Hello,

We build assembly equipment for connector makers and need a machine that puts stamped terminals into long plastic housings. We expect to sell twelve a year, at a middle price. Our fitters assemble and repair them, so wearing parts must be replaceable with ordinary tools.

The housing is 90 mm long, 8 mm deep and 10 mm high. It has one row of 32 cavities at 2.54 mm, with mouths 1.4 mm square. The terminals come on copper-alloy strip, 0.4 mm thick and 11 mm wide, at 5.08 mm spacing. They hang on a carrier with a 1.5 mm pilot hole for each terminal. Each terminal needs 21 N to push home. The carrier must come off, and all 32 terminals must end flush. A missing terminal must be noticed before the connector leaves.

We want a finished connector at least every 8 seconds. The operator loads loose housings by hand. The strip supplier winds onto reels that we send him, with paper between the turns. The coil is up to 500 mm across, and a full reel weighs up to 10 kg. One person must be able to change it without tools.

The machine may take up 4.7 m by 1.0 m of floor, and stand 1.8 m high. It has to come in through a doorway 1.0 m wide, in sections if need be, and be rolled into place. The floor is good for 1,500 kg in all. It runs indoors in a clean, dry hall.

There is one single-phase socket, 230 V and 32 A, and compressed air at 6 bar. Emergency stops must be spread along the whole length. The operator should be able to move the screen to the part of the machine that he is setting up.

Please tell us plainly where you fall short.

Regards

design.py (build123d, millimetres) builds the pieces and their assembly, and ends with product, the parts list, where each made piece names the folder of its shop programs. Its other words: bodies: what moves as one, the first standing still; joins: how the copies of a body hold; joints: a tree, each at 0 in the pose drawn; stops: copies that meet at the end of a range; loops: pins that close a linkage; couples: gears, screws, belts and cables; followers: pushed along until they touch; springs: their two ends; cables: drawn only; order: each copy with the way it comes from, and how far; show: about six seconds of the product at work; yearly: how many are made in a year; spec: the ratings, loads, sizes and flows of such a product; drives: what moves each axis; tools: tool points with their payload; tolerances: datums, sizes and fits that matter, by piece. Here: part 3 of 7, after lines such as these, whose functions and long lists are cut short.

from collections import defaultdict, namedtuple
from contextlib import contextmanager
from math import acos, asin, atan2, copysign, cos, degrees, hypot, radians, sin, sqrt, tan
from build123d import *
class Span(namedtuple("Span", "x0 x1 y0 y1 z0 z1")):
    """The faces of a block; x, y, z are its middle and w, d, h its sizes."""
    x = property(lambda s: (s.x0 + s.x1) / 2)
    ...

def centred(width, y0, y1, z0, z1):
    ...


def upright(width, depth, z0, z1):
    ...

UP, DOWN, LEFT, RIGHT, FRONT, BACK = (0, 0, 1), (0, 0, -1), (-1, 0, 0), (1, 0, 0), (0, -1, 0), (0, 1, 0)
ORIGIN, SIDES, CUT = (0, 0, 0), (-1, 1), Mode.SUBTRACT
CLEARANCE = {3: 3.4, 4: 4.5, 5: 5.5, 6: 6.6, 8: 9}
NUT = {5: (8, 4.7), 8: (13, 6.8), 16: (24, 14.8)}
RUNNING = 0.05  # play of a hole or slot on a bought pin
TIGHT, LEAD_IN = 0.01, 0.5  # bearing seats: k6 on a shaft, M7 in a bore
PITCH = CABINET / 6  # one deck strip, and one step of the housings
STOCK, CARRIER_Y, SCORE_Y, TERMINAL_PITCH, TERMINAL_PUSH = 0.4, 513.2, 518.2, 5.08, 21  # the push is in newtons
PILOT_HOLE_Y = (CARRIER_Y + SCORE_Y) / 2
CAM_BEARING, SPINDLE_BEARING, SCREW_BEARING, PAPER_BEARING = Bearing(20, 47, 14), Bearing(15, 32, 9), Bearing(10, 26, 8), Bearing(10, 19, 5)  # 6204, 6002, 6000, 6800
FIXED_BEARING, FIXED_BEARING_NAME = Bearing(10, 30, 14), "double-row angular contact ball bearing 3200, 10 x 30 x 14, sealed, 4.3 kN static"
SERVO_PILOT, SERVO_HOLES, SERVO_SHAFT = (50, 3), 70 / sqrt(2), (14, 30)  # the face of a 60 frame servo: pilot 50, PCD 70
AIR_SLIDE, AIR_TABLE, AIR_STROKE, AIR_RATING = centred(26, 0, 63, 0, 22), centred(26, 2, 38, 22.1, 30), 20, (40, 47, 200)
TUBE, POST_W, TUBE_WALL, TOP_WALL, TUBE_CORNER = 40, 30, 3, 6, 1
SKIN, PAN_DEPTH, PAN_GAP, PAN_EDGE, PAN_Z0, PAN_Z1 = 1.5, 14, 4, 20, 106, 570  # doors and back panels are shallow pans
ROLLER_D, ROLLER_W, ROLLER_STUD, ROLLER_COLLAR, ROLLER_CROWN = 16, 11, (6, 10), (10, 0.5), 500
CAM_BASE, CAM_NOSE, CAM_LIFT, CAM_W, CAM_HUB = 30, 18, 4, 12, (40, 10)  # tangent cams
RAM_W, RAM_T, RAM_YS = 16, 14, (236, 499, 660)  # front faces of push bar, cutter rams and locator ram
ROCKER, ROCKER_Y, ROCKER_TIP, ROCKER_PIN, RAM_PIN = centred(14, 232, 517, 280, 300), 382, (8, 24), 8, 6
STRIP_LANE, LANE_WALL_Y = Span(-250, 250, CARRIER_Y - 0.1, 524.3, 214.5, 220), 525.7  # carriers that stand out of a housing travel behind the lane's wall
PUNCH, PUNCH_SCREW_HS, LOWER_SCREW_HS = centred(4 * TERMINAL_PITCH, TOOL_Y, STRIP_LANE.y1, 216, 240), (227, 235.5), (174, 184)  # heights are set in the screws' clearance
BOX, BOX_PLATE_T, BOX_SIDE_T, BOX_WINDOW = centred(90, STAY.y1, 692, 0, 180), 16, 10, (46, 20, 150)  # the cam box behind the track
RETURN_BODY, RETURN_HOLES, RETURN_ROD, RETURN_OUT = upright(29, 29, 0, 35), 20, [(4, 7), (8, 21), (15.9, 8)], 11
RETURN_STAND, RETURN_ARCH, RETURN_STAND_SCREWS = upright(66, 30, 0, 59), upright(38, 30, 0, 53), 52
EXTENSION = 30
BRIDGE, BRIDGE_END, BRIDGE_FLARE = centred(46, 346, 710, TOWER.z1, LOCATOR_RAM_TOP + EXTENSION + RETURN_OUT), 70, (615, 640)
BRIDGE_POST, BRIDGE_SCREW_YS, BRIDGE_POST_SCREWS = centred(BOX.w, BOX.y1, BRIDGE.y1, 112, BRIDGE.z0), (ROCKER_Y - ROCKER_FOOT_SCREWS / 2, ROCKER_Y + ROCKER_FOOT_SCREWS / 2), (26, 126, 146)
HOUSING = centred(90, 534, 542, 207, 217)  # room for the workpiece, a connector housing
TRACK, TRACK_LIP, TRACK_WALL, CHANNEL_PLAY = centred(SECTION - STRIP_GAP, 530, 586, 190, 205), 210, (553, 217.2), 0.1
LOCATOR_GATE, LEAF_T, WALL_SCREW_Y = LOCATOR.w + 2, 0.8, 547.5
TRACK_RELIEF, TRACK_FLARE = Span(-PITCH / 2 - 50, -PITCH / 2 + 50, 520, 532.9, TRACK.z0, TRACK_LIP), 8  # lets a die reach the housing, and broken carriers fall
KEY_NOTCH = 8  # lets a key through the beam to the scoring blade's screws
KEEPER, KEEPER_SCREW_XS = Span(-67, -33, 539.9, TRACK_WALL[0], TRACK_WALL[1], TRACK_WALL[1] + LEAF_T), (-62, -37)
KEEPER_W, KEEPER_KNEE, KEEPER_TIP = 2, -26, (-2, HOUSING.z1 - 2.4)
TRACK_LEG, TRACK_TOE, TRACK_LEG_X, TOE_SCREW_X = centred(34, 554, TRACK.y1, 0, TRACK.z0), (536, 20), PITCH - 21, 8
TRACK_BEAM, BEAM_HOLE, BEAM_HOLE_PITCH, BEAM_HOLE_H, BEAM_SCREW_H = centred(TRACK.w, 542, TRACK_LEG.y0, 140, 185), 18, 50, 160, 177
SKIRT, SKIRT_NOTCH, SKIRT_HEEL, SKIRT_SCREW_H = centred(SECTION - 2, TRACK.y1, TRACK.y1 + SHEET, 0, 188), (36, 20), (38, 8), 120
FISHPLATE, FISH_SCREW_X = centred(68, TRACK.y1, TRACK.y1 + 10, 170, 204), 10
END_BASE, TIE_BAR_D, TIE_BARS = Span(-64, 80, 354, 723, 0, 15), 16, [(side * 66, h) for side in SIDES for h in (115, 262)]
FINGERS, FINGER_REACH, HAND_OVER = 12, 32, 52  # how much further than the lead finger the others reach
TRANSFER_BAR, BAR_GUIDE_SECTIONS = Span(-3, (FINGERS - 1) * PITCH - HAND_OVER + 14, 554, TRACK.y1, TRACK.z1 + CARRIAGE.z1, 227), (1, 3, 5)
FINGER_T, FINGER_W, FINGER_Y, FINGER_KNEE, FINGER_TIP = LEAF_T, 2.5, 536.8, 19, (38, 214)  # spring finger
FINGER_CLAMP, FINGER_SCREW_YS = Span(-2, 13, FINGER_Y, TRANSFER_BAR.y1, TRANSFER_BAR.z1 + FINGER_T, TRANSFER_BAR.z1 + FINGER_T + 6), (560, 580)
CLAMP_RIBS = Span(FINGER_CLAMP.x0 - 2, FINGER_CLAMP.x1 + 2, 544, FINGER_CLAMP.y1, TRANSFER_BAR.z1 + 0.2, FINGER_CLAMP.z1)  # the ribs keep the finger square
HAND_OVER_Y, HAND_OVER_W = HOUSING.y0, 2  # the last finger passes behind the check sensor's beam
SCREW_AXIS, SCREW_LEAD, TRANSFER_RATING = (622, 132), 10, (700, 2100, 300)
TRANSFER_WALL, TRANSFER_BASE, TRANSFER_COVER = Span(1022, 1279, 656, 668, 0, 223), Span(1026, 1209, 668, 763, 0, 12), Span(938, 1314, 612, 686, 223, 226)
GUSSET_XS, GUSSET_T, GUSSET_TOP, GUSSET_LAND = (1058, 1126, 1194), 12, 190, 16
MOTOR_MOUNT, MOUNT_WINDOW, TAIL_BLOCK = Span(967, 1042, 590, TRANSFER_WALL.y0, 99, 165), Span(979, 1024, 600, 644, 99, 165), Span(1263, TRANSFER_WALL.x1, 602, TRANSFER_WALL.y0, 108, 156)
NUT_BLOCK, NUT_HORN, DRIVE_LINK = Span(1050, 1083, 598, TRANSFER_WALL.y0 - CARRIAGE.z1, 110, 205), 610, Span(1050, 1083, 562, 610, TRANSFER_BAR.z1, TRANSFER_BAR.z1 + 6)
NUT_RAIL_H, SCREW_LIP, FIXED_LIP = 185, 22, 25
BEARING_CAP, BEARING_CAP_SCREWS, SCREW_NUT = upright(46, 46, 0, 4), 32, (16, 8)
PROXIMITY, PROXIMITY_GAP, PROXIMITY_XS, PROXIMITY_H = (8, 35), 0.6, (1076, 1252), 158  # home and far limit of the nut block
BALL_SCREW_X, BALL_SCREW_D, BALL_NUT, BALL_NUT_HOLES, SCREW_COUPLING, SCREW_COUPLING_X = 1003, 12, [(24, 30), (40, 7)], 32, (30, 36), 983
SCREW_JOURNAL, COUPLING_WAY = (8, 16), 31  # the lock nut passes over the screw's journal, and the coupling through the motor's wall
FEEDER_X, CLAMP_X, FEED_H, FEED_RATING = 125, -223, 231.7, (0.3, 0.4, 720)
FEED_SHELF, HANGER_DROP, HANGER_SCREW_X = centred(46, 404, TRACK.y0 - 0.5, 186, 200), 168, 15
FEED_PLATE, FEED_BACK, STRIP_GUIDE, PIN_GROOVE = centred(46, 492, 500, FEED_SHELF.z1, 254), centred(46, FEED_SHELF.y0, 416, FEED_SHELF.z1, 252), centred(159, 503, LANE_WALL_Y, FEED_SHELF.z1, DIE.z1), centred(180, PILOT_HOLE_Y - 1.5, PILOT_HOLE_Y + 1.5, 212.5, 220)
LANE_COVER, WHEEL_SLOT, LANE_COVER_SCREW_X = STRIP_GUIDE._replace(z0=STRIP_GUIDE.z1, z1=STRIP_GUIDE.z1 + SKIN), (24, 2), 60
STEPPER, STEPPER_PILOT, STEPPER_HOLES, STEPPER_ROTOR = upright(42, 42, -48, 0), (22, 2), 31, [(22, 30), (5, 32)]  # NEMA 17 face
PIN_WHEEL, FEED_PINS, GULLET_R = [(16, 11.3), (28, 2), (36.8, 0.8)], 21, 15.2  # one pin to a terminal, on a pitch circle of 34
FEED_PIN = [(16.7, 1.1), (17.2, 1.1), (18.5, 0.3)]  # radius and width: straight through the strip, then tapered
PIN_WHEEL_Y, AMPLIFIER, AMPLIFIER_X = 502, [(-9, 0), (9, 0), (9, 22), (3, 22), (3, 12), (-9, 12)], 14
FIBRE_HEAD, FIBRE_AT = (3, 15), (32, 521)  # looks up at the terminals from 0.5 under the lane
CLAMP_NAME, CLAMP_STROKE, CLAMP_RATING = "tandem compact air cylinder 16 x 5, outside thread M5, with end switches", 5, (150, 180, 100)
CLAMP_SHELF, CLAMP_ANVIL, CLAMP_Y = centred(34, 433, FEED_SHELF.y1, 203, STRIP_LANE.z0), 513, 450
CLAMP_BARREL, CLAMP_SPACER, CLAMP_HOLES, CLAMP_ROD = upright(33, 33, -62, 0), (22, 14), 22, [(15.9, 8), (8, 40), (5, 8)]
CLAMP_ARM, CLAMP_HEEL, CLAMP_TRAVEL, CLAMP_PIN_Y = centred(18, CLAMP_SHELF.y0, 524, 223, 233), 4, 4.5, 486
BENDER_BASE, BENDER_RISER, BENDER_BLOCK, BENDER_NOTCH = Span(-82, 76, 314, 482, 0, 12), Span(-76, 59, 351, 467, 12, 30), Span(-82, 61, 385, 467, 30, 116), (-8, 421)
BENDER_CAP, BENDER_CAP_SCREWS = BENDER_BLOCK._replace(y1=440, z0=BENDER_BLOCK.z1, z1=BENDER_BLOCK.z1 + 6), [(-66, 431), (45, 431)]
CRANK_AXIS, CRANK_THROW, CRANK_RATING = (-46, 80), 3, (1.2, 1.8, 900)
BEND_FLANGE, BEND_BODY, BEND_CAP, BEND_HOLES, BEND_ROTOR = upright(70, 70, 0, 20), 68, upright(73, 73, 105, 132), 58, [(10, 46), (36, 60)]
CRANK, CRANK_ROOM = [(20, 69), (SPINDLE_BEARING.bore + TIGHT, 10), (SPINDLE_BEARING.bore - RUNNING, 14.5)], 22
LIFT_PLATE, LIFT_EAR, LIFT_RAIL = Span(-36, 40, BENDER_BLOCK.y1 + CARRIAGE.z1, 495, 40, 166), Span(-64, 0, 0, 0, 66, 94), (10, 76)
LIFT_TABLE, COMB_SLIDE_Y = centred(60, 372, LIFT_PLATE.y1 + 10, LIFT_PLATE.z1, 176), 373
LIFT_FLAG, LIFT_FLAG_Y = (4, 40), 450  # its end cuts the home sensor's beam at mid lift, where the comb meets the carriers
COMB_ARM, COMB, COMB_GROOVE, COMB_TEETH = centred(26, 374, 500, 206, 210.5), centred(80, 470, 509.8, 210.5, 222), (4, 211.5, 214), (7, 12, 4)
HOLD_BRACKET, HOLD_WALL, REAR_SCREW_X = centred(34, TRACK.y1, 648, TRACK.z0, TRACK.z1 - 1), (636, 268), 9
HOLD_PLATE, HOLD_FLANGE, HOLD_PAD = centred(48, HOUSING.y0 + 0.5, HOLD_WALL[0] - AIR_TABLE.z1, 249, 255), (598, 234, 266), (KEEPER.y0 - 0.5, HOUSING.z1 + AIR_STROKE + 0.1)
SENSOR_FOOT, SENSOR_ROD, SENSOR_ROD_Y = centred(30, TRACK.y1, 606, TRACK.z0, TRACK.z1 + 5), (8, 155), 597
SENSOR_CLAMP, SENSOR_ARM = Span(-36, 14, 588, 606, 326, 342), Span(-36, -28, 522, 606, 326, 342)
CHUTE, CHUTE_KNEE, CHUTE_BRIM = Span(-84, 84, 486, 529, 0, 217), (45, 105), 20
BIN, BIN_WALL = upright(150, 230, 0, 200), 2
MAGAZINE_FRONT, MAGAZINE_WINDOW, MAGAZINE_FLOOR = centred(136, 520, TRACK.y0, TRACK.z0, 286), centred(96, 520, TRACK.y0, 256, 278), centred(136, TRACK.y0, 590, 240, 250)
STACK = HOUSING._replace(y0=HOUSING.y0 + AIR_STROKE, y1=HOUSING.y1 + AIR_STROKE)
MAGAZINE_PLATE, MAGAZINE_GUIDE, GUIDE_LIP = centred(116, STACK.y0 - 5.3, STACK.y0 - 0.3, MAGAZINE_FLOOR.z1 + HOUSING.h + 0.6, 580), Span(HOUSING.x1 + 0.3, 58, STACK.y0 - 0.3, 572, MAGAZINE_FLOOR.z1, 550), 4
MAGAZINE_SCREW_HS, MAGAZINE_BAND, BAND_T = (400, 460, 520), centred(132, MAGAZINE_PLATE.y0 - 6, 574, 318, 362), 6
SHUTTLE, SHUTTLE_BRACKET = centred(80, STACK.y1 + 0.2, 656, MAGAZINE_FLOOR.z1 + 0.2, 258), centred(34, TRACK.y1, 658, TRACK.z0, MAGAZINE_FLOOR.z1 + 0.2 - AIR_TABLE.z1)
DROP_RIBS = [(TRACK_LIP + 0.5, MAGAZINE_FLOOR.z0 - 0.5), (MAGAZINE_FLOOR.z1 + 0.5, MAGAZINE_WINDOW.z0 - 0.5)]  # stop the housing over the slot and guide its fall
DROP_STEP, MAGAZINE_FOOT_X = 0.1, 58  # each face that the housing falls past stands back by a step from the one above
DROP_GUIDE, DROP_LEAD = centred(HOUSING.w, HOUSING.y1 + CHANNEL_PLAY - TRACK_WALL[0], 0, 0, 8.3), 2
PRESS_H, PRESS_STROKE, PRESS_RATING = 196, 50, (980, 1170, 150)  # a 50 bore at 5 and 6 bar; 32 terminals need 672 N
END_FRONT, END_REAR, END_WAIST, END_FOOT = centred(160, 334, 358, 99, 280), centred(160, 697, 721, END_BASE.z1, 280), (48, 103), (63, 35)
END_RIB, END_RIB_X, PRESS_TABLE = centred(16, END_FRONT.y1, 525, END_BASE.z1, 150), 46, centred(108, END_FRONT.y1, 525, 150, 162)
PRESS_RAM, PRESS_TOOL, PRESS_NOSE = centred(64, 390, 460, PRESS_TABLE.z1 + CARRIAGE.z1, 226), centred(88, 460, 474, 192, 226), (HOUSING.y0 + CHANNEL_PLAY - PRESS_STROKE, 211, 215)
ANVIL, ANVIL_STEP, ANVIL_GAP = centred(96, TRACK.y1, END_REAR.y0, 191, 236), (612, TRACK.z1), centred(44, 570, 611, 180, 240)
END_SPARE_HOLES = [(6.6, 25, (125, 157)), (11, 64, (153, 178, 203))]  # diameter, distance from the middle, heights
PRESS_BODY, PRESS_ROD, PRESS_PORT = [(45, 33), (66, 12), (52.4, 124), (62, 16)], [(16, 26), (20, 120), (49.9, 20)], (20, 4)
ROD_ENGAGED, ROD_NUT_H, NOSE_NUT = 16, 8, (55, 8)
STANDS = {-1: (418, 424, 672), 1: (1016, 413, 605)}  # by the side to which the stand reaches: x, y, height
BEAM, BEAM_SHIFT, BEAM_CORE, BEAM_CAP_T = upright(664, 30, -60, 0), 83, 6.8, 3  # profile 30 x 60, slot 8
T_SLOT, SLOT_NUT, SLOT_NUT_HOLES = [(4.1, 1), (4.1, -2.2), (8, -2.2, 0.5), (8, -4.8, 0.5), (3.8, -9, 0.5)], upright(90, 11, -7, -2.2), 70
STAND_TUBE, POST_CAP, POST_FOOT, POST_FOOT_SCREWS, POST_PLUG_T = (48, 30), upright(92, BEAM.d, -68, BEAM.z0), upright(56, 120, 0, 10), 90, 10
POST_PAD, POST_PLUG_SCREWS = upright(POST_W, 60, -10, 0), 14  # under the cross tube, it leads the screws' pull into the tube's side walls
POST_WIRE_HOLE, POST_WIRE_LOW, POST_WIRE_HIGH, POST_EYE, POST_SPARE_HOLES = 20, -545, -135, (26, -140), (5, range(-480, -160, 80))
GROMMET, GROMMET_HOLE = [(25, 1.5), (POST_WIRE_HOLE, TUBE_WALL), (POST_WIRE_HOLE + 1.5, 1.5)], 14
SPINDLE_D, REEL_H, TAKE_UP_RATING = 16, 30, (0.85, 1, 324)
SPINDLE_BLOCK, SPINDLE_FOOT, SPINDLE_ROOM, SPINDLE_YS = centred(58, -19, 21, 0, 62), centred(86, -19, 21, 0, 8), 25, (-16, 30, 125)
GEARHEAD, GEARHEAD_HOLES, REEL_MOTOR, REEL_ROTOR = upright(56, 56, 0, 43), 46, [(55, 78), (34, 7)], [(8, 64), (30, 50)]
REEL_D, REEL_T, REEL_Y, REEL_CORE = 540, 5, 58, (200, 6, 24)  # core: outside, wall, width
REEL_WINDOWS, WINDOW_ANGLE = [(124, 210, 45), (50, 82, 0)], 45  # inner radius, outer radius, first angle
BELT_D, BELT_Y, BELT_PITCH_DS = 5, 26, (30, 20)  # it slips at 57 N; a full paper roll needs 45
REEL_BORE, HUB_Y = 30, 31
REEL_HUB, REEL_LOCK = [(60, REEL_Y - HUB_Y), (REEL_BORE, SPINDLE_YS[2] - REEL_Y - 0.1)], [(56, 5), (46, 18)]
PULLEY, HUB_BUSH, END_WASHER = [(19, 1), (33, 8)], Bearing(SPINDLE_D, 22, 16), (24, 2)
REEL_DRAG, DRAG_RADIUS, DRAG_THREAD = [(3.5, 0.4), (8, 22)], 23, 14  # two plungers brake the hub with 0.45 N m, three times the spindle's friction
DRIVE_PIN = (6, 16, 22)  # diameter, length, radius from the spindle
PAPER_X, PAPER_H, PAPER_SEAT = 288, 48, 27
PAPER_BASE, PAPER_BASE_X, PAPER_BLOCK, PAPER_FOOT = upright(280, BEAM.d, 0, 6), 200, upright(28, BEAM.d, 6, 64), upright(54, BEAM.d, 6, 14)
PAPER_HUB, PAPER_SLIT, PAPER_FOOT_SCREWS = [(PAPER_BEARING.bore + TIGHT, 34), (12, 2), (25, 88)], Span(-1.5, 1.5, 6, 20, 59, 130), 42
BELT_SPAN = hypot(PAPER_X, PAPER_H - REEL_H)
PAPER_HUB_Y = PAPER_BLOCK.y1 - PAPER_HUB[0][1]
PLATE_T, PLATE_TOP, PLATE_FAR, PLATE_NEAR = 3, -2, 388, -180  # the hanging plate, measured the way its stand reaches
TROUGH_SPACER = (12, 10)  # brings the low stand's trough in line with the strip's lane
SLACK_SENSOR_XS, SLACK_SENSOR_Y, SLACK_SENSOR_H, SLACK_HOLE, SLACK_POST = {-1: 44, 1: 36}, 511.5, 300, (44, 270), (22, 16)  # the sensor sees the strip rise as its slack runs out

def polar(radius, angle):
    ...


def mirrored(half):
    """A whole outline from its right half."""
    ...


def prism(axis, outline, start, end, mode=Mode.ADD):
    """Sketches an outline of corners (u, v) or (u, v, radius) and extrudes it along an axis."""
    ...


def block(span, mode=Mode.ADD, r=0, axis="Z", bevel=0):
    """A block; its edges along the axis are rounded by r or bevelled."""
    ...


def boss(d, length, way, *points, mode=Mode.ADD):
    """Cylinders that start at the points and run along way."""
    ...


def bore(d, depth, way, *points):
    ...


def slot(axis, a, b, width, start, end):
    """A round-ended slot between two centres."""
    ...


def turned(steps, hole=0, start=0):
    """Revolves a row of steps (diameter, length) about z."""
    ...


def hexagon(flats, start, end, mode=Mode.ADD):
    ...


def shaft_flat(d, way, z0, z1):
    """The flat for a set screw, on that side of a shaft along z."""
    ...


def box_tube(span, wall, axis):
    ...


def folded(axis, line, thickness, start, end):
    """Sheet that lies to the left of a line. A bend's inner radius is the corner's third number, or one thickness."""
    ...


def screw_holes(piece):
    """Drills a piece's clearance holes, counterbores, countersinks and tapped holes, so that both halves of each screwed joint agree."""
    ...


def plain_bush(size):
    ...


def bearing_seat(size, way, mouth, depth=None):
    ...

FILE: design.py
def make_return_cylinder_body():
    with BuildPart() as piece:
        block(RETURN_BODY, bevel=2)
        bore(RETURN_ROD[1][0] + RUNNING, RETURN_BODY.z, UP, ORIGIN)
        bore(RETURN_ROD[2][0] + 0.1, RETURN_ROD[2][1] + CAM_LIFT + 1, UP, (0, 0, RETURN_ROD[1][1] - RETURN_OUT - 0.5))
        screw_holes("Return cylinder body")
    return piece.part


def make_return_cylinder_rod():
    with BuildPart() as piece:
        turned(RETURN_ROD, start=-RETURN_OUT - RETURN_ROD[0][1])
    return piece.part


def make_cylinder_stand():
    with BuildPart() as piece:
        block(RETURN_STAND)
        block(RETURN_ARCH._replace(z0=-RETURN_ARCH.h), CUT, r=5.5, axis="Y")
        bore(RETURN_ROD[1][0] + 1, RETURN_STAND.h, UP, ORIGIN)
        screw_holes("Cylinder stand")
    return piece.part


def make_rod_extension():
    with BuildPart() as piece:
        hexagon(7, 0, EXTENSION)
        boss(*RETURN_ROD[0], DOWN, ORIGIN)
        bore(RETURN_ROD[0][0], RETURN_ROD[0][1] + 2, DOWN, (0, 0, EXTENSION))
    return piece.part


def make_head_bridge():
    with BuildPart() as piece:
        prism("Z", mirrored([(BRIDGE.x1, BRIDGE.y0), (BRIDGE.x1, BRIDGE_FLARE[0], 12), (BRIDGE_END / 2, BRIDGE_FLARE[1]), (BRIDGE_END / 2, BRIDGE.y1)]), BRIDGE.z0, BRIDGE.z1)
        bore(RETURN_ROD[1][0] + 1, BRIDGE.h, UP, (0, RAM_YS[2] + RAM_T / 2, BRIDGE.z0))
        screw_holes("Head bridge")
    return piece.part


def make_bridge_post():
    with BuildPart() as piece:
        prism("Y", mirrored([(BRIDGE_POST.x1, BRIDGE_POST.z0), (BRIDGE_POST.x1, BOX.z1), (BRIDGE_END / 2, BOX.z1, 5.5), (BRIDGE_END / 2, BRIDGE_POST.z1)]), BRIDGE_POST.y0, BRIDGE_POST.y1)
        screw_holes("Bridge post")
    return piece.part


# ---- Track; a section's datum is the deck's front edge under its middle


def make_track_rail():
    with BuildPart() as piece:
        prism("X", [(TRACK.y0, TRACK.z0), (TRACK.y1, TRACK.z0), (TRACK.y1, TRACK.z1), (TRACK_WALL[0], TRACK.z1), TRACK_WALL, (HOUSING.y1 + CHANNEL_PLAY, TRACK_WALL[1]),
                    (HOUSING.y1 + CHANNEL_PLAY, HOUSING.z0), (HOUSING.y0 - CHANNEL_PLAY, HOUSING.z0), (HOUSING.y0 - CHANNEL_PLAY, TRACK_LIP), (TRACK.y0, TRACK_LIP)], TRACK.x0, TRACK.x1)
        front, back = HOUSING.y0 - CHANNEL_PLAY, HOUSING.y1 + CHANNEL_PLAY
        for x in (-PITCH / 2, PITCH / 2):
            gate = Span(x - LOCATOR_GATE / 2, x + LOCATOR_GATE / 2, HOUSING.y, TRACK.y1, TRACK.z1, TRACK_WALL[1])
            block(gate, CUT, r=3.5)
            prism("Z", [(gate.x1, back), (gate.x1 + TRACK_FLARE, back), (gate.x1, back + LEAD_IN)], HOUSING.z0, TRACK_WALL[1], CUT)  # leads the housing's nose back in
        block(TRACK_RELIEF, CUT)
        prism("Z", [(TRACK.x0, front - LEAD_IN), (TRACK.x0 + TRACK_FLARE, front), (TRACK.x0 + TRACK_FLARE, back), (TRACK.x0, back + LEAD_IN)], HOUSING.z0, TRACK_WALL[1], CUT)
        screw_holes("Track rail")
    return piece.part


def make_housing_keeper():
    """Presses on the housing at a station with 3.7 N, so that it stays while a finger slides back over it."""
    with BuildPart() as piece:
        folded("Y", [(KEEPER.x0, KEEPER.z0), (KEEPER_KNEE, KEEPER.z0, 5 * LEAF_T), KEEPER_TIP], LEAF_T, KEEPER.y0, KEEPER.y0 + KEEPER_W)
        block(KEEPER)
        screw_holes("Housing keeper")
    return piece.part


def track_leg(foot):
    toe = foot + TRACK_TOE[1]
    prism("X", [(TRACK_TOE[0], foot), (TRACK_LEG.y1, foot), (TRACK_LEG.y1, TRACK_LEG.z1), (TRACK_LEG.y0, TRACK_LEG.z1), (TRACK_LEG.y0, toe), (TRACK_TOE[0], toe)], TRACK_LEG.x0, TRACK_LEG.x1)


def make_track_leg():
    with BuildPart() as piece:
        track_leg(0)
        screw_holes("Track leg")
    return piece.part


def make_end_leg():
    with BuildPart() as piece:
        track_leg(END_BASE.z1)
        bore(TIE_BAR_D + 1, TRACK_LEG.d, BACK, (TIE_BARS[2][0] + PITCH / 2 - TRACK_LEG_X, TRACK_LEG.y0, TIE_BARS[2][1]))
        screw_holes("End leg")
    return piece.part


def make_track_beam():
    with BuildPart() as piece:
        block(TRACK_BEAM)
        bore(BEAM_HOLE, TRACK_BEAM.d, BACK, *[((k + 0.5) * BEAM_HOLE_PITCH, TRACK_BEAM.y0, BEAM_HOLE_H) for k in range(-3, 3)])
        block(TRACK_BEAM._replace(x0=-(PITCH + KEY_NOTCH) / 2, x1=(KEY_NOTCH - PITCH) / 2, z0=LOWER_SCREW_HS[0] - KEY_NOTCH / 2), CUT)
        screw_holes("Track beam")
    return piece.part


def skirt_edge():
    return [(SKIRT.x1 - SKIRT_HEEL[0], SKIRT.z0), (SKIRT.x1 - SKIRT_HEEL[0], SKIRT_HEEL[1]), (SKIRT.x1, SKIRT_HEEL[1]), (SKIRT.x1, SKIRT.z1 - SKIRT_NOTCH[1]),
            (SKIRT.x1 - SKIRT_NOTCH[0], SKIRT.z1 - SKIRT_NOTCH[1]), (SKIRT.x1 - SKIRT_NOTCH[0], SKIRT.z1)]


def make_track_skirt():
    with BuildPart() as piece:
        prism("Y", mirrored(skirt_edge()), SKIRT.y0, SKIRT.y1)
        screw_holes("Track skirt")
    return piece.part


def make_half_skirt():
    with BuildPart() as piece:
        prism("Y", [(SKIRT_HEEL[1], SKIRT.z0), *skirt_edge(), (SKIRT_HEEL[1], SKIRT.z1)], SKIRT.y0, SKIRT.y1)
        screw_holes("Half skirt")
    return piece.part


def make_fishplate():
    with BuildPart() as piece:
        block(FISHPLATE, axis="Y", bevel=3)
        screw_holes("Fishplate")
    return piece.part


# ---- Transfer; its datum is the left front corner of its half


def make_transfer_bar():
    with BuildPart() as piece:
        block(TRANSFER_BAR)
        screw_holes("Transfer bar")
    return piece.part


def make_second_transfer_bar():
    with BuildPart() as piece:
        block(TRANSFER_BAR._replace(x0=TRANSFER_BAR.x0 - FINGER_REACH))
        screw_holes("Second transfer bar")
    return piece.part


def spring_finger(lane, reach, wide=FINGER_W):
    folded("Y", [(FINGER_CLAMP.x0, TRANSFER_BAR.z1), (FINGER_KNEE, TRANSFER_BAR.z1, 5 * FINGER_T), (FINGER_TIP[0] + reach, FINGER_TIP[1])], FINGER_T, lane, lane + wide)
    block(FINGER_CLAMP._replace(y0=lane, z0=TRANSFER_BAR.z1, z1=FINGER_CLAMP.z0))


def make_lead_finger():
    """Is back behind the magazine before the next housing drops."""
    with BuildPart() as piece:
        spring_finger(FINGER_Y, 0)
        screw_holes("Lead finger")
    return piece.part


def make_transfer_finger():
    """Pushes a housing forward nearly along its own length, and springs up over the next one, with under 1 N, on the way back."""
    with BuildPart() as piece:
        spring_finger(FINGER_Y, FINGER_REACH)
        screw_holes("Transfer finger")
    return piece.part


def make_hand_over_finger():
    """The last finger of a bar reaches past the first of the next bar, in a lane of its own."""
    with BuildPart() as piece:
        spring_finger(HAND_OVER_Y, HAND_OVER, HAND_OVER_W)
        screw_holes("Hand-over finger")
    return piece.part


def make_finger_clamp():
    with BuildPart() as piece:
        block(CLAMP_RIBS)
        block(CLAMP_RIBS._replace(y0=FINGER_CLAMP.y0, z0=FINGER_CLAMP.z0))
        block(CLAMP_RIBS._replace(x0=FINGER_CLAMP.x0 - RUNNING, x1=FINGER_CLAMP.x1 + RUNNING, z1=FINGER_CLAMP.z0), CUT)
        screw_holes("Finger clamp")
    return piece.part


def make_transfer_wall():
    with BuildPart() as piece:
        block(TRANSFER_WALL)
        screw_holes("Transfer wall")
    return piece.part


def make_transfer_base():
    with BuildPart() as piece:
        block(TRANSFER_BASE, bevel=2)
        screw_holes("Transfer base")
    return piece.part


def make_gusset():
    with BuildPart() as piece:
        prism("X", [(TRANSFER_BASE.y0, TRANSFER_BASE.z1), (TRANSFER_BASE.y1, TRANSFER_BASE.z1), (TRANSFER_BASE.y1, TRANSFER_BASE.z1 + GUSSET_LAND),
                    (TRANSFER_BASE.y0 + GUSSET_LAND, GUSSET_TOP), (TRANSFER_BASE.y0, GUSSET_TOP)], -GUSSET_T / 2, GUSSET_T / 2)
        screw_holes("Gusset")
    return piece.part


def make_transfer_cover():
    with BuildPart() as piece:
        block(TRANSFER_COVER, r=2)
        screw_holes("Transfer cover")
    return piece.part


def make_servo_mount():
    with BuildPart() as piece:
        block(MOTOR_MOUNT)
        block(MOUNT_WINDOW, CUT, r=9)
        bore(SERVO_PILOT[0], SERVO_PILOT[1] + 0.5, RIGHT, (MOTOR_MOUNT.x0, *SCREW_AXIS))
        bearing_seat(FIXED_BEARING, LEFT, (MOTOR_MOUNT.x1, *SCREW_AXIS))
        bore(COUPLING_WAY, MOUNT_WINDOW.x - MOTOR_MOUNT.x0, RIGHT, (MOTOR_MOUNT.x0, *SCREW_AXIS))
        bore(FIXED_LIP, MOTOR_MOUNT.w, RIGHT, (MOTOR_MOUNT.x0, *SCREW_AXIS))
        screw_holes("Servo mount")
    return piece.part


def make_bearing_cap():
    with BuildPart() as piece:
        block(BEARING_CAP, r=3)
        bore(FIXED_LIP, BEARING_CAP.h, UP, ORIGIN)
        screw_holes("Bearing cap")
    return piece.part


def make_tail_block():
    with BuildPart() as piece:
        block(TAIL_BLOCK)
        bore(SCREW_BEARING.outside, SCREW_BEARING.width + 1, RIGHT, (TAIL_BLOCK.x0, *SCREW_AXIS))  # H7: this bearing floats
        bore(SCREW_LIP, TAIL_BLOCK.w, RIGHT, (TAIL_BLOCK.x0, *SCREW_AXIS))
        screw_holes("Tail block")
    return piece.part


def make_nut_block():
    with BuildPart() as piece:
        prism("X", [(NUT_BLOCK.y0, NUT_BLOCK.z0), (NUT_BLOCK.y1, NUT_BLOCK.z0), (NUT_BLOCK.y1, NUT_BLOCK.z1), (NUT_HORN, NUT_BLOCK.z1, 6.5), (NUT_HORN, DRIVE_LINK.z0), (NUT_BLOCK.y0, DRIVE_LINK.z0)], NUT_BLOCK.x0, NUT_BLOCK.x1)
        bore(BALL_NUT[0][0] + 0.5, NUT_BLOCK.w, RIGHT, (NUT_BLOCK.x0, *SCREW_AXIS))
        screw_holes("Nut block")
    return piece.part


def make_drive_link():
    with BuildPart() as piece:
        block(DRIVE_LINK)
        screw_holes("Drive link")
    return piece.part


def make_ball_screw():
    with BuildPart() as piece:
        turned([SCREW_JOURNAL, (FIXED_BEARING.bore, MOTOR_MOUNT.x1 - BALL_SCREW_X - SCREW_JOURNAL[1]), (BALL_SCREW_D, TAIL_BLOCK.x0 - MOTOR_MOUNT.x1), (SCREW_BEARING.bore, TAIL_BLOCK.w - 4)])
        shaft_flat(SCREW_JOURNAL[0], BACK, 0, SCREW_COUPLING[1] / 3)
    return piece.part


def make_ball_nut():
    with BuildPart() as piece:
        turned(BALL_NUT, BALL_SCREW_D + RUNNING, -BALL_NUT[0][1])
        screw_holes("Ball nut")
    return piece.part


def make_screw_lock_nut():
    with BuildPart() as piece:
        turned([SCREW_NUT], SCREW_BEARING.bore)
        hexagon(SCREW_NUT[0] - 2, 0, SCREW_NUT[1], Mode.INTERSECT)
    return piece.part


def make_screw_coupling():
    with BuildPart() as piece:
        turned([SCREW_COUPLING], SCREW_JOURNAL[0])
        bore(SERVO_SHAFT[0], SCREW_COUPLING[1] / 2, UP, ORIGIN)
        screw_holes("Screw coupling")
    return piece.part

def make_proximity_switch():
    with BuildPart() as piece:
        turned([PROXIMITY], start=NUT_BLOCK.y1 + PROXIMITY_GAP - TRANSFER_WALL.y1)
        hexagon(NUT[8][0], 0, PROXIMITY[0] / 2)
    return piece.part


# ---- Strip feeder and strip clamp; the datum is the deck's front edge under their middle


def beam_hanger(span):
    """A shelf in front of the track, with a heel that is screwed to the track beam."""
    prism("X", [(span.y0, span.z0), (span.y1 - 2, span.z0), (span.y1 - 2, HANGER_DROP), (TRACK_BEAM.y0, HANGER_DROP), (TRACK_BEAM.y0, TRACK.z0 - 0.5),
                (span.y1, TRACK.z0 - 0.5), (span.y1, span.z1), (span.y0, span.z1)], span.x0, span.x1)
    block(span._replace(y0=span.y1 - span.h, z0=HANGER_DROP))


def make_feeder_shelf():
    with BuildPart() as piece:
        beam_hanger(FEED_SHELF)
        screw_holes("Feeder shelf")
    return piece.part


def make_feeder_motor_plate():
    with BuildPart() as piece:
        block(FEED_PLATE, axis="Y", bevel=2)
        bore(STEPPER_PILOT[0], FEED_PLATE.d, BACK, (0, FEED_PLATE.y0, FEED_H))
        screw_holes("Feeder motor plate")
    return piece.part


def make_feeder_back_plate():
    with BuildPart() as piece:
        block(FEED_BACK)
        slot("Y", (-AMPLIFIER_X, FEED_H), (AMPLIFIER_X, FEED_H), 5, FEED_BACK.y0, FEED_BACK.y1)
        screw_holes("Feeder back plate")
    return piece.part


def make_strip_guide():
    with BuildPart() as piece:
        block(STRIP_GUIDE)
        block(STRIP_LANE, CUT)
        block(PIN_GROOVE, CUT)
        screw_holes("Strip guide")
    return piece.part


def make_lane_cover():
    """Keeps the strip in its lane, and takes it off the pins."""
    with BuildPart() as piece:
        block(LANE_COVER, r=1)
        slot("Z", *[(side * WHEEL_SLOT[0] / 2, PILOT_HOLE_Y) for side in SIDES], WHEEL_SLOT[1], LANE_COVER.z0, LANE_COVER.z1)
        bore(FIBRE_HEAD[0], LANE_COVER.h, UP, *[(side * FIBRE_AT[0], FIBRE_AT[1], LANE_COVER.z0) for side in SIDES])
        screw_holes("Lane cover")
    return piece.part


def make_feed_stator():
    with BuildPart() as piece:
        block(STEPPER, bevel=4)
        boss(STEPPER_PILOT[0] - RUNNING, STEPPER_PILOT[1], UP, ORIGIN)
        bore(STEPPER_ROTOR[1][0] + RUNNING, STEPPER.h / 2, DOWN, (0, 0, STEPPER_PILOT[1]))
        bore(STEPPER_ROTOR[0][0] + 0.4, STEPPER_ROTOR[0][1] + 0.2, UP, (0, 0, STEPPER.z0 + 9.9))
        screw_holes("Feed stator")
    return piece.part


def make_feed_rotor():
    with BuildPart() as piece:
        turned(STEPPER_ROTOR, start=STEPPER.z0 + 10)
        shaft_flat(STEPPER_ROTOR[1][0], FRONT, PIN_WHEEL_Y - FEED_PLATE.y0, STEPPER.h)
    return piece.part


def make_pin_wheel():
    """Its pins, 1.1 by 0.8, are 1.36 across their corners and enter the strip's pilot holes."""
    with BuildPart() as piece:
        turned(PIN_WHEEL, STEPPER_ROTOR[1][0])
        flank = [polar(radius, 180 / FEED_PINS - degrees(wide / 2 / radius)) for radius, wide in FEED_PIN]
        other = [(u, -v) for u, v in flank]
        with BuildSketch(mode=Mode.PRIVATE) as gullet:
            with BuildLine():
                Polyline(*flank, (PIN_WHEEL[2][0], 0), *reversed(other))
                ThreePointArc(other[0], (GULLET_R, 0), flank[0])
            make_face()
        with BuildSketch(Plane.XY.offset(PIN_WHEEL[0][1] + PIN_WHEEL[1][1])):
            with PolarLocations(0, FEED_PINS):
                add(gullet.sketch)
        extrude(amount=PIN_WHEEL[2][1], mode=CUT)
        screw_holes("Pin wheel")
    return piece.part


def make_fibre_head():
    with BuildPart() as piece:
        boss(*FIBRE_HEAD, DOWN, ORIGIN)
    return piece.part


def make_strip_sensor():
    with BuildPart() as piece:
        prism("X", AMPLIFIER, -6, 6)
        screw_holes("Strip sensor")
    return piece.part


def make_clamp_shelf():
    with BuildPart() as piece:
        beam_hanger(CLAMP_SHELF)
        bore(CLAMP_ROD[1][0] + 1, CLAMP_SHELF.h, UP, (0, CLAMP_Y, CLAMP_SHELF.z0))
        bore(RAM_PIN, CLAMP_SHELF.h, UP, (0, CLAMP_PIN_Y, CLAMP_SHELF.z0))
        screw_holes("Clamp shelf")
    return piece.part


def make_clamp_cylinder_body():
    with BuildPart() as piece:
        with Locations((0, 0, CLAMP_BARREL.z), (0, 0, CLAMP_BARREL.z - CLAMP_BARREL.h - CLAMP_SPACER[1])):
            Box(CLAMP_BARREL.w, CLAMP_BARREL.d, CLAMP_BARREL.h)
            with PolarLocations(CLAMP_BARREL.x1, 4):  # switch grooves
                with Locations((0, -4), (0, 4)):
                    Box(5, 3, CLAMP_BARREL.h, mode=CUT)
        boss(*CLAMP_SPACER, DOWN, (0, 0, CLAMP_BARREL.z0))
        piston_top = CLAMP_ARM.z0 - CLAMP_SHELF.z0 - CLAMP_ROD[1][1]
        bore(CLAMP_ROD[1][0] + RUNNING, -piston_top, DOWN, ORIGIN)
        bore(CLAMP_ROD[0][0] + 0.1, CLAMP_ROD[0][1] + CLAMP_STROKE, DOWN, (0, 0, piston_top))
        screw_holes("Clamp cylinder body")
    return piece.part


def make_clamp_cylinder_rod():
    with BuildPart() as piece:
        turned(CLAMP_ROD, start=-CLAMP_ROD[0][1] - CLAMP_ROD[1][1])
    return piece.part


def make_clamp_arm():
    """Heel and pad land together, so that the rod between them is not bent."""
    with BuildPart() as piece:
        block(CLAMP_ARM)
        block(CLAMP_ARM._replace(y1=CLAMP_ARM.y0 + CLAMP_HEEL, z0=CLAMP_SHELF.z1 + CLAMP_TRAVEL))
        block(CLAMP_ARM._replace(y0=CLAMP_ANVIL, z0=CLAMP_SHELF.z1 + CLAMP_TRAVEL + STOCK - 0.1))
        bore(RAM_PIN + RUNNING, CLAMP_ARM.h, UP, (0, CLAMP_PIN_Y, CLAMP_ARM.z0))
        screw_holes("Clamp arm")
    return piece.part


# ---- Bending station, which breaks off the carrier; its datum is the deck's front edge under its middle


def make_bender_base():
    with BuildPart() as piece:
        block(BENDER_BASE, bevel=2)
        screw_holes("Bender base")
    return piece.part


def make_bender_riser():
    with BuildPart() as piece:
        block(BENDER_RISER, bevel=2)
        screw_holes("Bender riser")
    return piece.part


def make_bender_block():
    with BuildPart() as piece:
        prism("Z", [(BENDER_BLOCK.x0, BENDER_BLOCK.y0), (BENDER_NOTCH[0], BENDER_BLOCK.y0), (*BENDER_NOTCH, 12), (BENDER_BLOCK.x1, BENDER_NOTCH[1]), (BENDER_BLOCK.x1, BENDER_BLOCK.y1),
                    (BENDER_BLOCK.x0, BENDER_BLOCK.y1)], BENDER_BLOCK.z0, BENDER_BLOCK.z1)
        bore(CRANK_ROOM, BENDER_BLOCK.d, FRONT, (CRANK_AXIS[0], BENDER_BLOCK.y1, CRANK_AXIS[1]))
        bearing_seat(SPINDLE_BEARING, FRONT, (CRANK_AXIS[0], BENDER_BLOCK.y1, CRANK_AXIS[1]))
        screw_holes("Bender block")
    return piece.part


def make_bender_cap():
    with BuildPart() as piece:
        block(BENDER_CAP, r=2)
        screw_holes("Bender cap")
    return piece.part


def make_bending_motor_stator():
    with BuildPart() as piece:
        block(BEND_FLANGE, bevel=3)
        boss(BEND_BODY, BEND_CAP.z0, UP, ORIGIN)
        block(BEND_CAP, bevel=3)
        bore(BEND_ROTOR[0][0] + RUNNING, BEND_FLANGE.h, UP, ORIGIN)
        bore(BEND_ROTOR[1][0] + 1, BEND_ROTOR[1][1] + 0.2, UP, (0, 0, BEND_FLANGE.h - 0.1))
        screw_holes("Bending motor stator")
    return piece.part


def make_bending_motor_shaft():
    with BuildPart() as piece:
        turned(BEND_ROTOR, start=BEND_FLANGE.h - BEND_ROTOR[0][1])
        shaft_flat(BEND_ROTOR[0][0], BACK, BEND_FLANGE.h - BEND_ROTOR[0][1], 0)
    return piece.part


def make_crank():
    with BuildPart() as piece:
        turned(CRANK, start=-CRANK[0][1])
        bore(BEND_ROTOR[0][0], 25, UP, (0, 0, -CRANK[0][1]))
        screw_holes("Crank")
    return piece.part


def make_lift_plate():
    with BuildPart() as piece:
        prism("Y", [(LIFT_PLATE.x0, LIFT_PLATE.z0), (LIFT_PLATE.x1, LIFT_PLATE.z0), (LIFT_PLATE.x1, LIFT_PLATE.z1), (LIFT_PLATE.x0, LIFT_PLATE.z1), (LIFT_PLATE.x0, LIFT_EAR.z1, 6.5),
                    (LIFT_EAR.x0, LIFT_EAR.z1, 4), (LIFT_EAR.x0, LIFT_EAR.z0, 4), (LIFT_PLATE.x0, LIFT_EAR.z0, 6.5)], LIFT_PLATE.y0, LIFT_PLATE.y1)
        slot("Y", *[(CRANK_AXIS[0] + side * (CRANK_THROW + 0.5), CRANK_AXIS[1]) for side in SIDES], ROLLER_D + RUNNING, LIFT_PLATE.y0, LIFT_PLATE.y1)
        screw_holes("Lift plate")
    return piece.part


def make_lift_table():
    with BuildPart() as piece:
        prism("Z", mirrored([(AIR_SLIDE.x1 + 1, LIFT_TABLE.y0), (AIR_SLIDE.x1 + 1, COMB.y0 - 25, 8), (LIFT_TABLE.x1, COMB.y0 - 10), (LIFT_TABLE.x1, LIFT_TABLE.y1)]), LIFT_TABLE.z0, LIFT_TABLE.z1)
        bore(LIFT_FLAG[0], LIFT_TABLE.h, UP, (0, LIFT_FLAG_Y, LIFT_TABLE.z0))
        screw_holes("Lift table")
    return piece.part


def make_comb_arm():
    with BuildPart() as piece:
        prism("Z", mirrored([(COMB_ARM.x1, COMB_ARM.y0), (COMB_ARM.x1, COMB.y0 - 24, 6.5), (COMB.x1, COMB.y0 - 24, 3), (COMB.x1, COMB_ARM.y1)]), COMB_ARM.z0, COMB_ARM.z1)
        screw_holes("Comb arm")
    return piece.part


def make_bending_comb():
    with BuildPart() as piece:
        block(COMB)
        block(COMB._replace(y0=COMB.y1 - COMB_GROOVE[0], z0=COMB_GROOVE[1], z1=COMB_GROOVE[2]), CUT)
        count, pitch, wide = COMB_TEETH
        for x in [(k - (count - 1) / 2) * pitch for k in range(count)]:
            slot("Z", (x, COMB.y1 - 8), (x, COMB.y1 + 8), wide, COMB.z0, COMB.z1)
        screw_holes("Bending comb")
    return piece.part


def make_hold_down_bracket():
    with BuildPart() as piece:
        block(HOLD_BRACKET)
        block(HOLD_BRACKET._replace(y0=HOLD_WALL[0], z1=HOLD_WALL[1]))
        screw_holes("Hold-down bracket")
    return piece.part


def make_hold_down_plate():
    with BuildPart() as piece:
        block(HOLD_PLATE)
        block(HOLD_PLATE._replace(y0=HOLD_FLANGE[0], z0=HOLD_FLANGE[1], z1=HOLD_FLANGE[2]))
        block(HOLD_PLATE._replace(y1=HOLD_PAD[0], z0=HOLD_PAD[1]))
        screw_holes("Hold-down plate")
    return piece.part


# ---- Check sensor, and the chute into which rejects are put by hand while the drives' torque is off


def make_sensor_foot():
    with BuildPart() as piece:
        block(SENSOR_FOOT)
        bore(SENSOR_ROD[0], SENSOR_FOOT.h, UP, (0, SENSOR_ROD_Y, SENSOR_FOOT.z0))
        screw_holes("Sensor foot")
    return piece.part


def make_sensor_rod():
    with BuildPart() as piece:
        turned([SENSOR_ROD])
    return piece.part


def make_sensor_arm():
    with BuildPart() as piece:
        prism("Z", [(SENSOR_ARM.x0, SENSOR_ARM.y0), (SENSOR_ARM.x1, SENSOR_ARM.y0), (SENSOR_ARM.x1, SENSOR_CLAMP.y0, 4.5), (SENSOR_CLAMP.x1, SENSOR_CLAMP.y0), (SENSOR_CLAMP.x1, SENSOR_CLAMP.y1),
                    (SENSOR_ARM.x0, SENSOR_CLAMP.y1)], SENSOR_ARM.z0, SENSOR_ARM.z1)
        bore(SENSOR_ROD[0], SENSOR_ARM.h, UP, (0, SENSOR_ROD_Y, SENSOR_ARM.z0))
        screw_holes("Sensor arm")
    return piece.part


def chute_outline(foot):
    return [(CHUTE.x0, foot), (CHUTE_KNEE[0], foot), CHUTE_KNEE, (CHUTE.x1, CHUTE.z1), (CHUTE.x0, CHUTE.z1)]


def make_chute_front():
    with BuildPart() as piece:
        prism("Y", chute_outline(CHUTE_BRIM), CHUTE.y0, CHUTE.y0 + SKIN)
        folded("X", [(CHUTE.y0 - CHUTE_BRIM, 0), (CHUTE.y0 + SKIN, 0), (CHUTE.y0 + SKIN, CHUTE_BRIM)], SKIN, CHUTE.x0, CHUTE_KNEE[0])
        screw_holes("Chute front")
    return piece.part


def make_chute_back():
    with BuildPart() as piece:
        prism("Y", chute_outline(0), CHUTE.y1 - SKIN, CHUTE.y1)
        block(CHUTE._replace(z0=HOUSING.z0), CUT)
    return piece.part


def make_chute_side():
    with BuildPart() as piece:
        block(CHUTE._replace(x1=CHUTE.x0 + SKIN, y0=CHUTE.y0 + SKIN, y1=CHUTE.y1 - SKIN))
    return piece.part


def make_chute_slope():
    with BuildPart() as piece:
        folded("Y", chute_outline(0)[1:4], SKIN, CHUTE.y0 + SKIN, CHUTE.y1 - SKIN)
    return piece.part


def make_scrap_bin():
    with BuildPart() as piece:
        block(BIN, r=12)
        block(upright(BIN.w - 2 * BIN_WALL, BIN.d - 2 * BIN_WALL, BIN_WALL, BIN.z1), CUT, r=10)
    return piece.part


# ---- Magazine; a shuttle pushes the lowest housing to the slot over the track


def make_magazine_front():
    with BuildPart() as piece:
        block(MAGAZINE_FRONT)
        block(MAGAZINE_WINDOW, CUT, r=5.5, axis="Y")
        for side, (z0, z1) in zip(SIDES, DROP_RIBS):
            block(centred(HOUSING.w, TRACK.y0, HOUSING.y0 + side * DROP_STEP, z0, z1))
        screw_holes("Magazine front")
    return piece.part


def make_drop_guide():
    with BuildPart() as piece:
        prism("X", [(DROP_GUIDE.y0, 0), (0, 0), (0, DROP_GUIDE.h - DROP_LEAD), (-DROP_LEAD, DROP_GUIDE.h), (DROP_GUIDE.y0, DROP_GUIDE.h)], DROP_GUIDE.x0, DROP_GUIDE.x1)
        screw_holes("Drop guide")
    return piece.part


def make_magazine_floor():
    with BuildPart() as piece:
        block(MAGAZINE_FLOOR)
        slot("Z", (HOUSING.x0, HOUSING.y + LEAD_IN), (HOUSING.x1, HOUSING.y + LEAD_IN), HOUSING.d + 2 * LEAD_IN, MAGAZINE_FLOOR.z0, MAGAZINE_FLOOR.z1)
        screw_holes("Magazine floor")
    return piece.part


def make_magazine_plate():
    with BuildPart() as piece:
        block(MAGAZINE_PLATE, r=2, axis="Y")
        screw_holes("Magazine plate")
    return piece.part


def make_magazine_guide():
    with BuildPart() as piece:
        block(MAGAZINE_GUIDE)
        block(MAGAZINE_GUIDE._replace(x0=MAGAZINE_GUIDE.x0 - GUIDE_LIP, y0=STACK.y1 + 0.3))
        screw_holes("Magazine guide")
    return piece.part


def make_magazine_band():
    with BuildPart() as piece:
        block(MAGAZINE_BAND)
        block(centred(MAGAZINE_PLATE.w + 0.2, MAGAZINE_PLATE.y0, MAGAZINE_BAND.y1, MAGAZINE_BAND.z0, MAGAZINE_BAND.z1), CUT)
        screw_holes("Magazine band")
    return piece.part


def make_shuttle():
    with BuildPart() as piece:
        prism("Z", mirrored([(SHUTTLE.x1, SHUTTLE.y0), (SHUTTLE.x1, SHUTTLE.y, 3), (AIR_TABLE.x1, SHUTTLE.y, 6.5), (AIR_TABLE.x1, SHUTTLE.y1)]), SHUTTLE.z0, SHUTTLE.z1)
        screw_holes("Shuttle")
    return piece.part


def make_shuttle_bracket():
    with BuildPart() as piece:
        block(SHUTTLE_BRACKET)
        screw_holes("Shuttle bracket")
    return piece.part


# ---- End press; its datum is the deck's front edge under its middle


def make_end_base():
    with BuildPart() as piece:
        block(END_BASE)
        screw_holes("End base")
    return piece.part


def make_end_rib():
    with BuildPart() as piece:
        block(END_RIB)
        screw_holes("End rib")
    return piece.part


def make_end_front_plate():
    with BuildPart() as piece:
        block(END_FRONT, axis="Y", bevel=4)
        screw_holes("End front plate")
    return piece.part


def make_end_rear_plate():
    with BuildPart() as piece:
        prism("Y", mirrored([(END_FOOT[0], END_REAR.z0), END_FOOT, (END_WAIST[0], END_FOOT[1], 3.2), (*END_WAIST, 3.2), (END_REAR.x1, END_WAIST[1], 4), (END_REAR.x1, END_REAR.z1, 4)]), END_REAR.y0, END_REAR.y1)
        for d, x, heights in END_SPARE_HOLES:
            bore(d, END_REAR.d, BACK, *[(side * x, END_REAR.y0, h) for side in SIDES for h in heights])
        screw_holes("End rear plate")
    return piece.part


def make_tie_bar():
    with BuildPart() as piece:
        turned([(TIE_BAR_D, END_REAR.y0 - END_FRONT.y1)])
        screw_holes("Tie bar")
    return piece.part


def make_press_table():
    with BuildPart() as piece:
        block(PRESS_TABLE)
        screw_holes("Press table")
    return piece.part


def make_press_ram():
    with BuildPart() as piece:
        block(PRESS_RAM, bevel=3)
        screw_holes("Press ram")
    return piece.part


def make_press_tool():
    with BuildPart() as piece:
        block(PRESS_TOOL)
        block(PRESS_TOOL._replace(y1=PRESS_NOSE[0], z0=PRESS_NOSE[1], z1=PRESS_NOSE[2]))
        screw_holes("Press tool")
    return piece.part


def make_press_anvil():
    with BuildPart() as piece:
        block(ANVIL)
        block(ANVIL._replace(y1=ANVIL_STEP[0], z0=ANVIL_STEP[1]), CUT)
        block(ANVIL_GAP, CUT, r=6.5)
        screw_holes("Press anvil")
    return piece.part


def make_press_cylinder_body():
    with BuildPart() as piece:
        turned(PRESS_BODY, start=-PRESS_BODY[0][1])
        piston = END_FRONT.y0 - PRESS_RAM.y0 + PRESS_ROD[0][1] - ROD_ENGAGED + PRESS_ROD[1][1]
        bore(PRESS_ROD[1][0] + RUNNING, piston, UP, (0, 0, -PRESS_BODY[0][1]))
        bore(PRESS_ROD[2][0] + 0.1, PRESS_STROKE + PRESS_ROD[2][1], UP, (0, 0, piston - PRESS_STROKE))
        bore(*PRESS_PORT, DOWN, (0, 0, sum(length for _, length in PRESS_BODY[1:])))
    return piece.part


def make_press_cylinder_rod():
    with BuildPart() as piece:
        turned(PRESS_ROD, start=-ROD_ENGAGED)
    return piece.part


def make_nose_nut():
    with BuildPart() as piece:
        hexagon(NOSE_NUT[0], 0, NOSE_NUT[1])
        bore(PRESS_BODY[0][0], NOSE_NUT[1], UP, ORIGIN)
    return piece.part


def make_rod_nut():
    with BuildPart() as piece:
        hexagon(NUT[16][0], 0, ROD_NUT_H)
        bore(PRESS_ROD[0][0], ROD_NUT_H, UP, ORIGIN)
    return piece.part


# ---- Reel stand; its datum is the middle of the beam's top over the post. The high stand reaches left, the low one right


def make_reel_beam():
    with BuildPart() as piece:
        block(BEAM, r=2, axis="X")
        for level, way in ((BEAM.z1, 1), (BEAM.z0, -1)):
            prism("X", [(u, level + way * v, *r) for u, v, *r in mirrored(T_SLOT)], BEAM.x0, BEAM.x1, CUT)
            core = level - way * BEAM.y1
            bore(BEAM_CORE, BEAM.w, RIGHT, (BEAM.x0, 0, core))
            for side in SIDES:
                prism("X", [(side * (BEAM.y1 + v), core + u, *r) for u, v, *r in mirrored(T_SLOT)], BEAM.x0, BEAM.x1, CUT)
        block(upright(BEAM.w, BEAM.d - 6, BEAM.z - 4.5, BEAM.z + 4.5), CUT, r=2, axis="X")
    return piece.part


def make_beam_cap():
    with BuildPart() as piece:
        block(upright(BEAM.d, BEAM.h, 0, BEAM_CAP_T), r=2)
        boss(BEAM_CORE + 0.04, 8, DOWN, *[(0, side * BEAM.y1, 0) for side in SIDES])
    return piece.part


def make_slot_nut():
    with BuildPart() as piece:
        block(SLOT_NUT)
        screw_holes("Slot nut")
    return piece.part


def stand_tube(side, foot):
    wide, deep = STAND_TUBE
    box_tube(upright(wide, deep, foot - STANDS[side][2], POST_CAP.z0), TUBE_WALL, "Z")
    bore(POST_WIRE_HOLE, wide, RIGHT, *[(-wide / 2, 0, z) for z in (POST_WIRE_LOW, POST_WIRE_HIGH)])
    bore(POST_EYE[0], TUBE_WALL, BACK, (0, -deep / 2, POST_EYE[1]))
    bore(POST_SPARE_HOLES[0], TUBE_WALL, BACK, *[(0, -deep / 2, z) for z in POST_SPARE_HOLES[1]])


def make_high_post():
    with BuildPart() as piece:
        stand_tube(-1, POST_FOOT.h)
    return piece.part


def make_low_post():
    with BuildPart() as piece:
        stand_tube(1, POST_PLUG_T)
    return piece.part


def make_grommet():
    with BuildPart() as piece:
        turned(GROMMET, GROMMET_HOLE, -GROMMET[0][1])
    return piece.part


def make_blind_grommet():
    with BuildPart() as piece:
        turned(GROMMET, start=-GROMMET[0][1])
        bore(GROMMET_HOLE, 2 * TUBE_WALL, UP, ORIGIN)
    return piece.part


def make_post_cap():
    with BuildPart() as piece:
        block(POST_CAP, r=2)
        screw_holes("Post cap")
    return piece.part


def make_post_foot():
    with BuildPart() as piece:
        block(POST_FOOT, r=4)
        screw_holes("Post foot")
    return piece.part


def make_post_plug():
    with BuildPart() as piece:
        block(upright(*STAND_TUBE, 0, POST_PLUG_T), r=TUBE_WALL + TUBE_CORNER)
        screw_holes("Post plug")
    return piece.part


def make_post_pad():
    with BuildPart() as piece:
        block(POST_PAD)
        screw_holes("Post pad")
    return piece.part


def make_spindle_block():
    with BuildPart() as piece:
        block(SPINDLE_BLOCK)
        block(SPINDLE_FOOT)
        bearing_seat(SPINDLE_BEARING, FRONT, (0, SPINDLE_BLOCK.y1, REEL_H), 2 * SPINDLE_BEARING.width)
        bore(SPINDLE_ROOM, SPINDLE_BLOCK.d, FRONT, (0, SPINDLE_BLOCK.y1, REEL_H))
        bore(6, SPINDLE_BLOCK.z1 - REEL_H, DOWN, (0, SPINDLE_YS[0] + 8, SPINDLE_BLOCK.z1))
        screw_holes("Spindle block")
    return piece.part


def make_reel_spindle():
    with BuildPart() as piece:
        turned([(SPINDLE_BEARING.bore + TIGHT, SPINDLE_BLOCK.y1 - SPINDLE_YS[0]), (SPINDLE_BEARING.bore + 5 * TIGHT, SPINDLE_YS[1] - SPINDLE_BLOCK.y1), (SPINDLE_D, SPINDLE_YS[2] - SPINDLE_YS[1])])
        rims = piece.edges().filter_by(GeomType.CIRCLE).sort_by(Axis.Z)
        chamfer([rims[0], rims[-1]], 0.8)
        bore(REEL_ROTOR[0][0], 20, UP, ORIGIN)
        screw_holes("Reel spindle")
    return piece.part


def make_reel_motor_stator():
    with BuildPart() as piece:
        turned(REEL_MOTOR, start=GEARHEAD.z1)
        block(GEARHEAD, r=3)
        bore(REEL_ROTOR[0][0] + RUNNING, GEARHEAD.h, UP, ORIGIN)
        bore(REEL_ROTOR[1][0] + 1, REEL_ROTOR[1][1] + 0.2, UP, (0, 0, GEARHEAD.h - 0.1))
        screw_holes("Reel motor stator")
    return piece.part


def make_reel_motor_shaft():
    with BuildPart() as piece:
        turned(REEL_ROTOR, start=GEARHEAD.h - REEL_ROTOR[0][1])
    return piece.part


def belt_groove(pitch_d, level):
    with Locations((0, 0, level)):
        Torus(pitch_d / 2, BELT_D / 2, mode=CUT)
    with BuildSketch(Plane.XY.offset(level)) as mouth:
        Circle(pitch_d)
        Circle(pitch_d / 2, mode=CUT)
    extrude(mouth.sketch, amount=BELT_D / 2, both=True, mode=CUT)


def make_drive_pulley():
    with BuildPart() as piece:
        turned(PULLEY, SPINDLE_BEARING.bore)
        belt_groove(BELT_PITCH_DS[0], BELT_Y - SPINDLE_BLOCK.y1)
    return piece.part


def make_hub_bush():
    with BuildPart() as piece:
        plain_bush(HUB_BUSH)
    return piece.part


def make_end_washer():
    with BuildPart() as piece:
        turned([END_WASHER], 8.4)
    return piece.part


def make_reel_drag():
    with BuildPart() as piece:
        turned(REEL_DRAG)
    return piece.part


def make_reel_hub():
    with BuildPart() as piece:
        turned(REEL_HUB, HUB_BUSH.outside)
        bore(DRIVE_PIN[0], DRIVE_PIN[1] - 3, DOWN, (DRIVE_PIN[2], 0, REEL_Y - HUB_Y))
    return piece.part


def make_reel_lock():
    with BuildPart() as piece:
        turned(REEL_LOCK, REEL_BORE + 2 * RUNNING)
        screw_holes("Reel lock")
    return piece.part


def make_reel_flange():
    with BuildPart() as piece:
        with BuildSketch():
            Circle(REEL_D / 2)
            Circle(REEL_BORE / 2 + 0.15, mode=CUT)
            for inner, outer, first in REEL_WINDOWS:
                for middle in range(first, 360, 90):
                    a, b = middle - WINDOW_ANGLE / 2, middle + WINDOW_ANGLE / 2
                    with BuildLine():
                        for radius in (inner, outer):
                            CenterArc((0, 0), radius, a, WINDOW_ANGLE)
                        for angle in (a, b):
                            Line(polar(inner, angle), polar(outer, angle))
                    make_face(mode=CUT)
        extrude(amount=REEL_T)
        bore(DRIVE_PIN[0] + 0.3, REEL_T, UP, (DRIVE_PIN[2], 0, 0))
    return piece.part


def make_reel_core():
    with BuildPart() as piece:
        turned([(REEL_CORE[0], REEL_CORE[2])], REEL_CORE[0] - 2 * REEL_CORE[1])
    return piece.part


def make_paper_base():
    with BuildPart() as piece:
        block(PAPER_BASE)
        screw_holes("Paper base")
    return piece.part


def make_paper_block():
    with BuildPart() as piece:
        block(PAPER_BLOCK)
        block(PAPER_FOOT)
        bearing_seat(PAPER_BEARING, FRONT, (0, PAPER_BLOCK.y1, PAPER_H), PAPER_SEAT)
        bore(PAPER_BEARING.outside - 3, PAPER_BLOCK.d, BACK, (0, PAPER_BLOCK.y0, PAPER_H))
        screw_holes("Paper block")
    return piece.part


def make_paper_hub():
    with BuildPart() as piece:
        turned(PAPER_HUB)
        belt_groove(BELT_PITCH_DS[1], BELT_Y - PAPER_HUB_Y)
        slot("Y", (0, PAPER_SLIT.z0), (0, PAPER_SLIT.z1), PAPER_SLIT.w, PAPER_SLIT.y0, PAPER_SLIT.y1)
    return piece.part


def make_paper_belt():
    with BuildPart() as piece:
        big, small = (d / 2 for d in BELT_PITCH_DS)
        wrap = degrees(acos((big - small) / BELT_SPAN))
        (bx, by), (sx, sy) = polar(big, wrap), polar(small, wrap)
        with BuildLine() as path:
            run = Line((bx, by), (BELT_SPAN + sx, sy))
            ThreePointArc((BELT_SPAN + sx, sy), (BELT_SPAN + small, 0), (BELT_SPAN + sx, -sy))
            Line((BELT_SPAN + sx, -sy), (bx, -by))
            ThreePointArc((bx, -by), (-big, 0), (bx, by))
        with BuildSketch(Plane(run @ 0, z_dir=run % 0)):
            Circle(BELT_D / 2)
        sweep(path=path.wire())
    return piece.part


def make_trough_spacer():
    with BuildPart() as piece:
        turned([TROUGH_SPACER], CLEARANCE[4])
    return piece.part


def slack_reach(side):
    return SLACK_SENSOR_Y - STANDS[side][1] - BEAM.y1 - PLATE_T
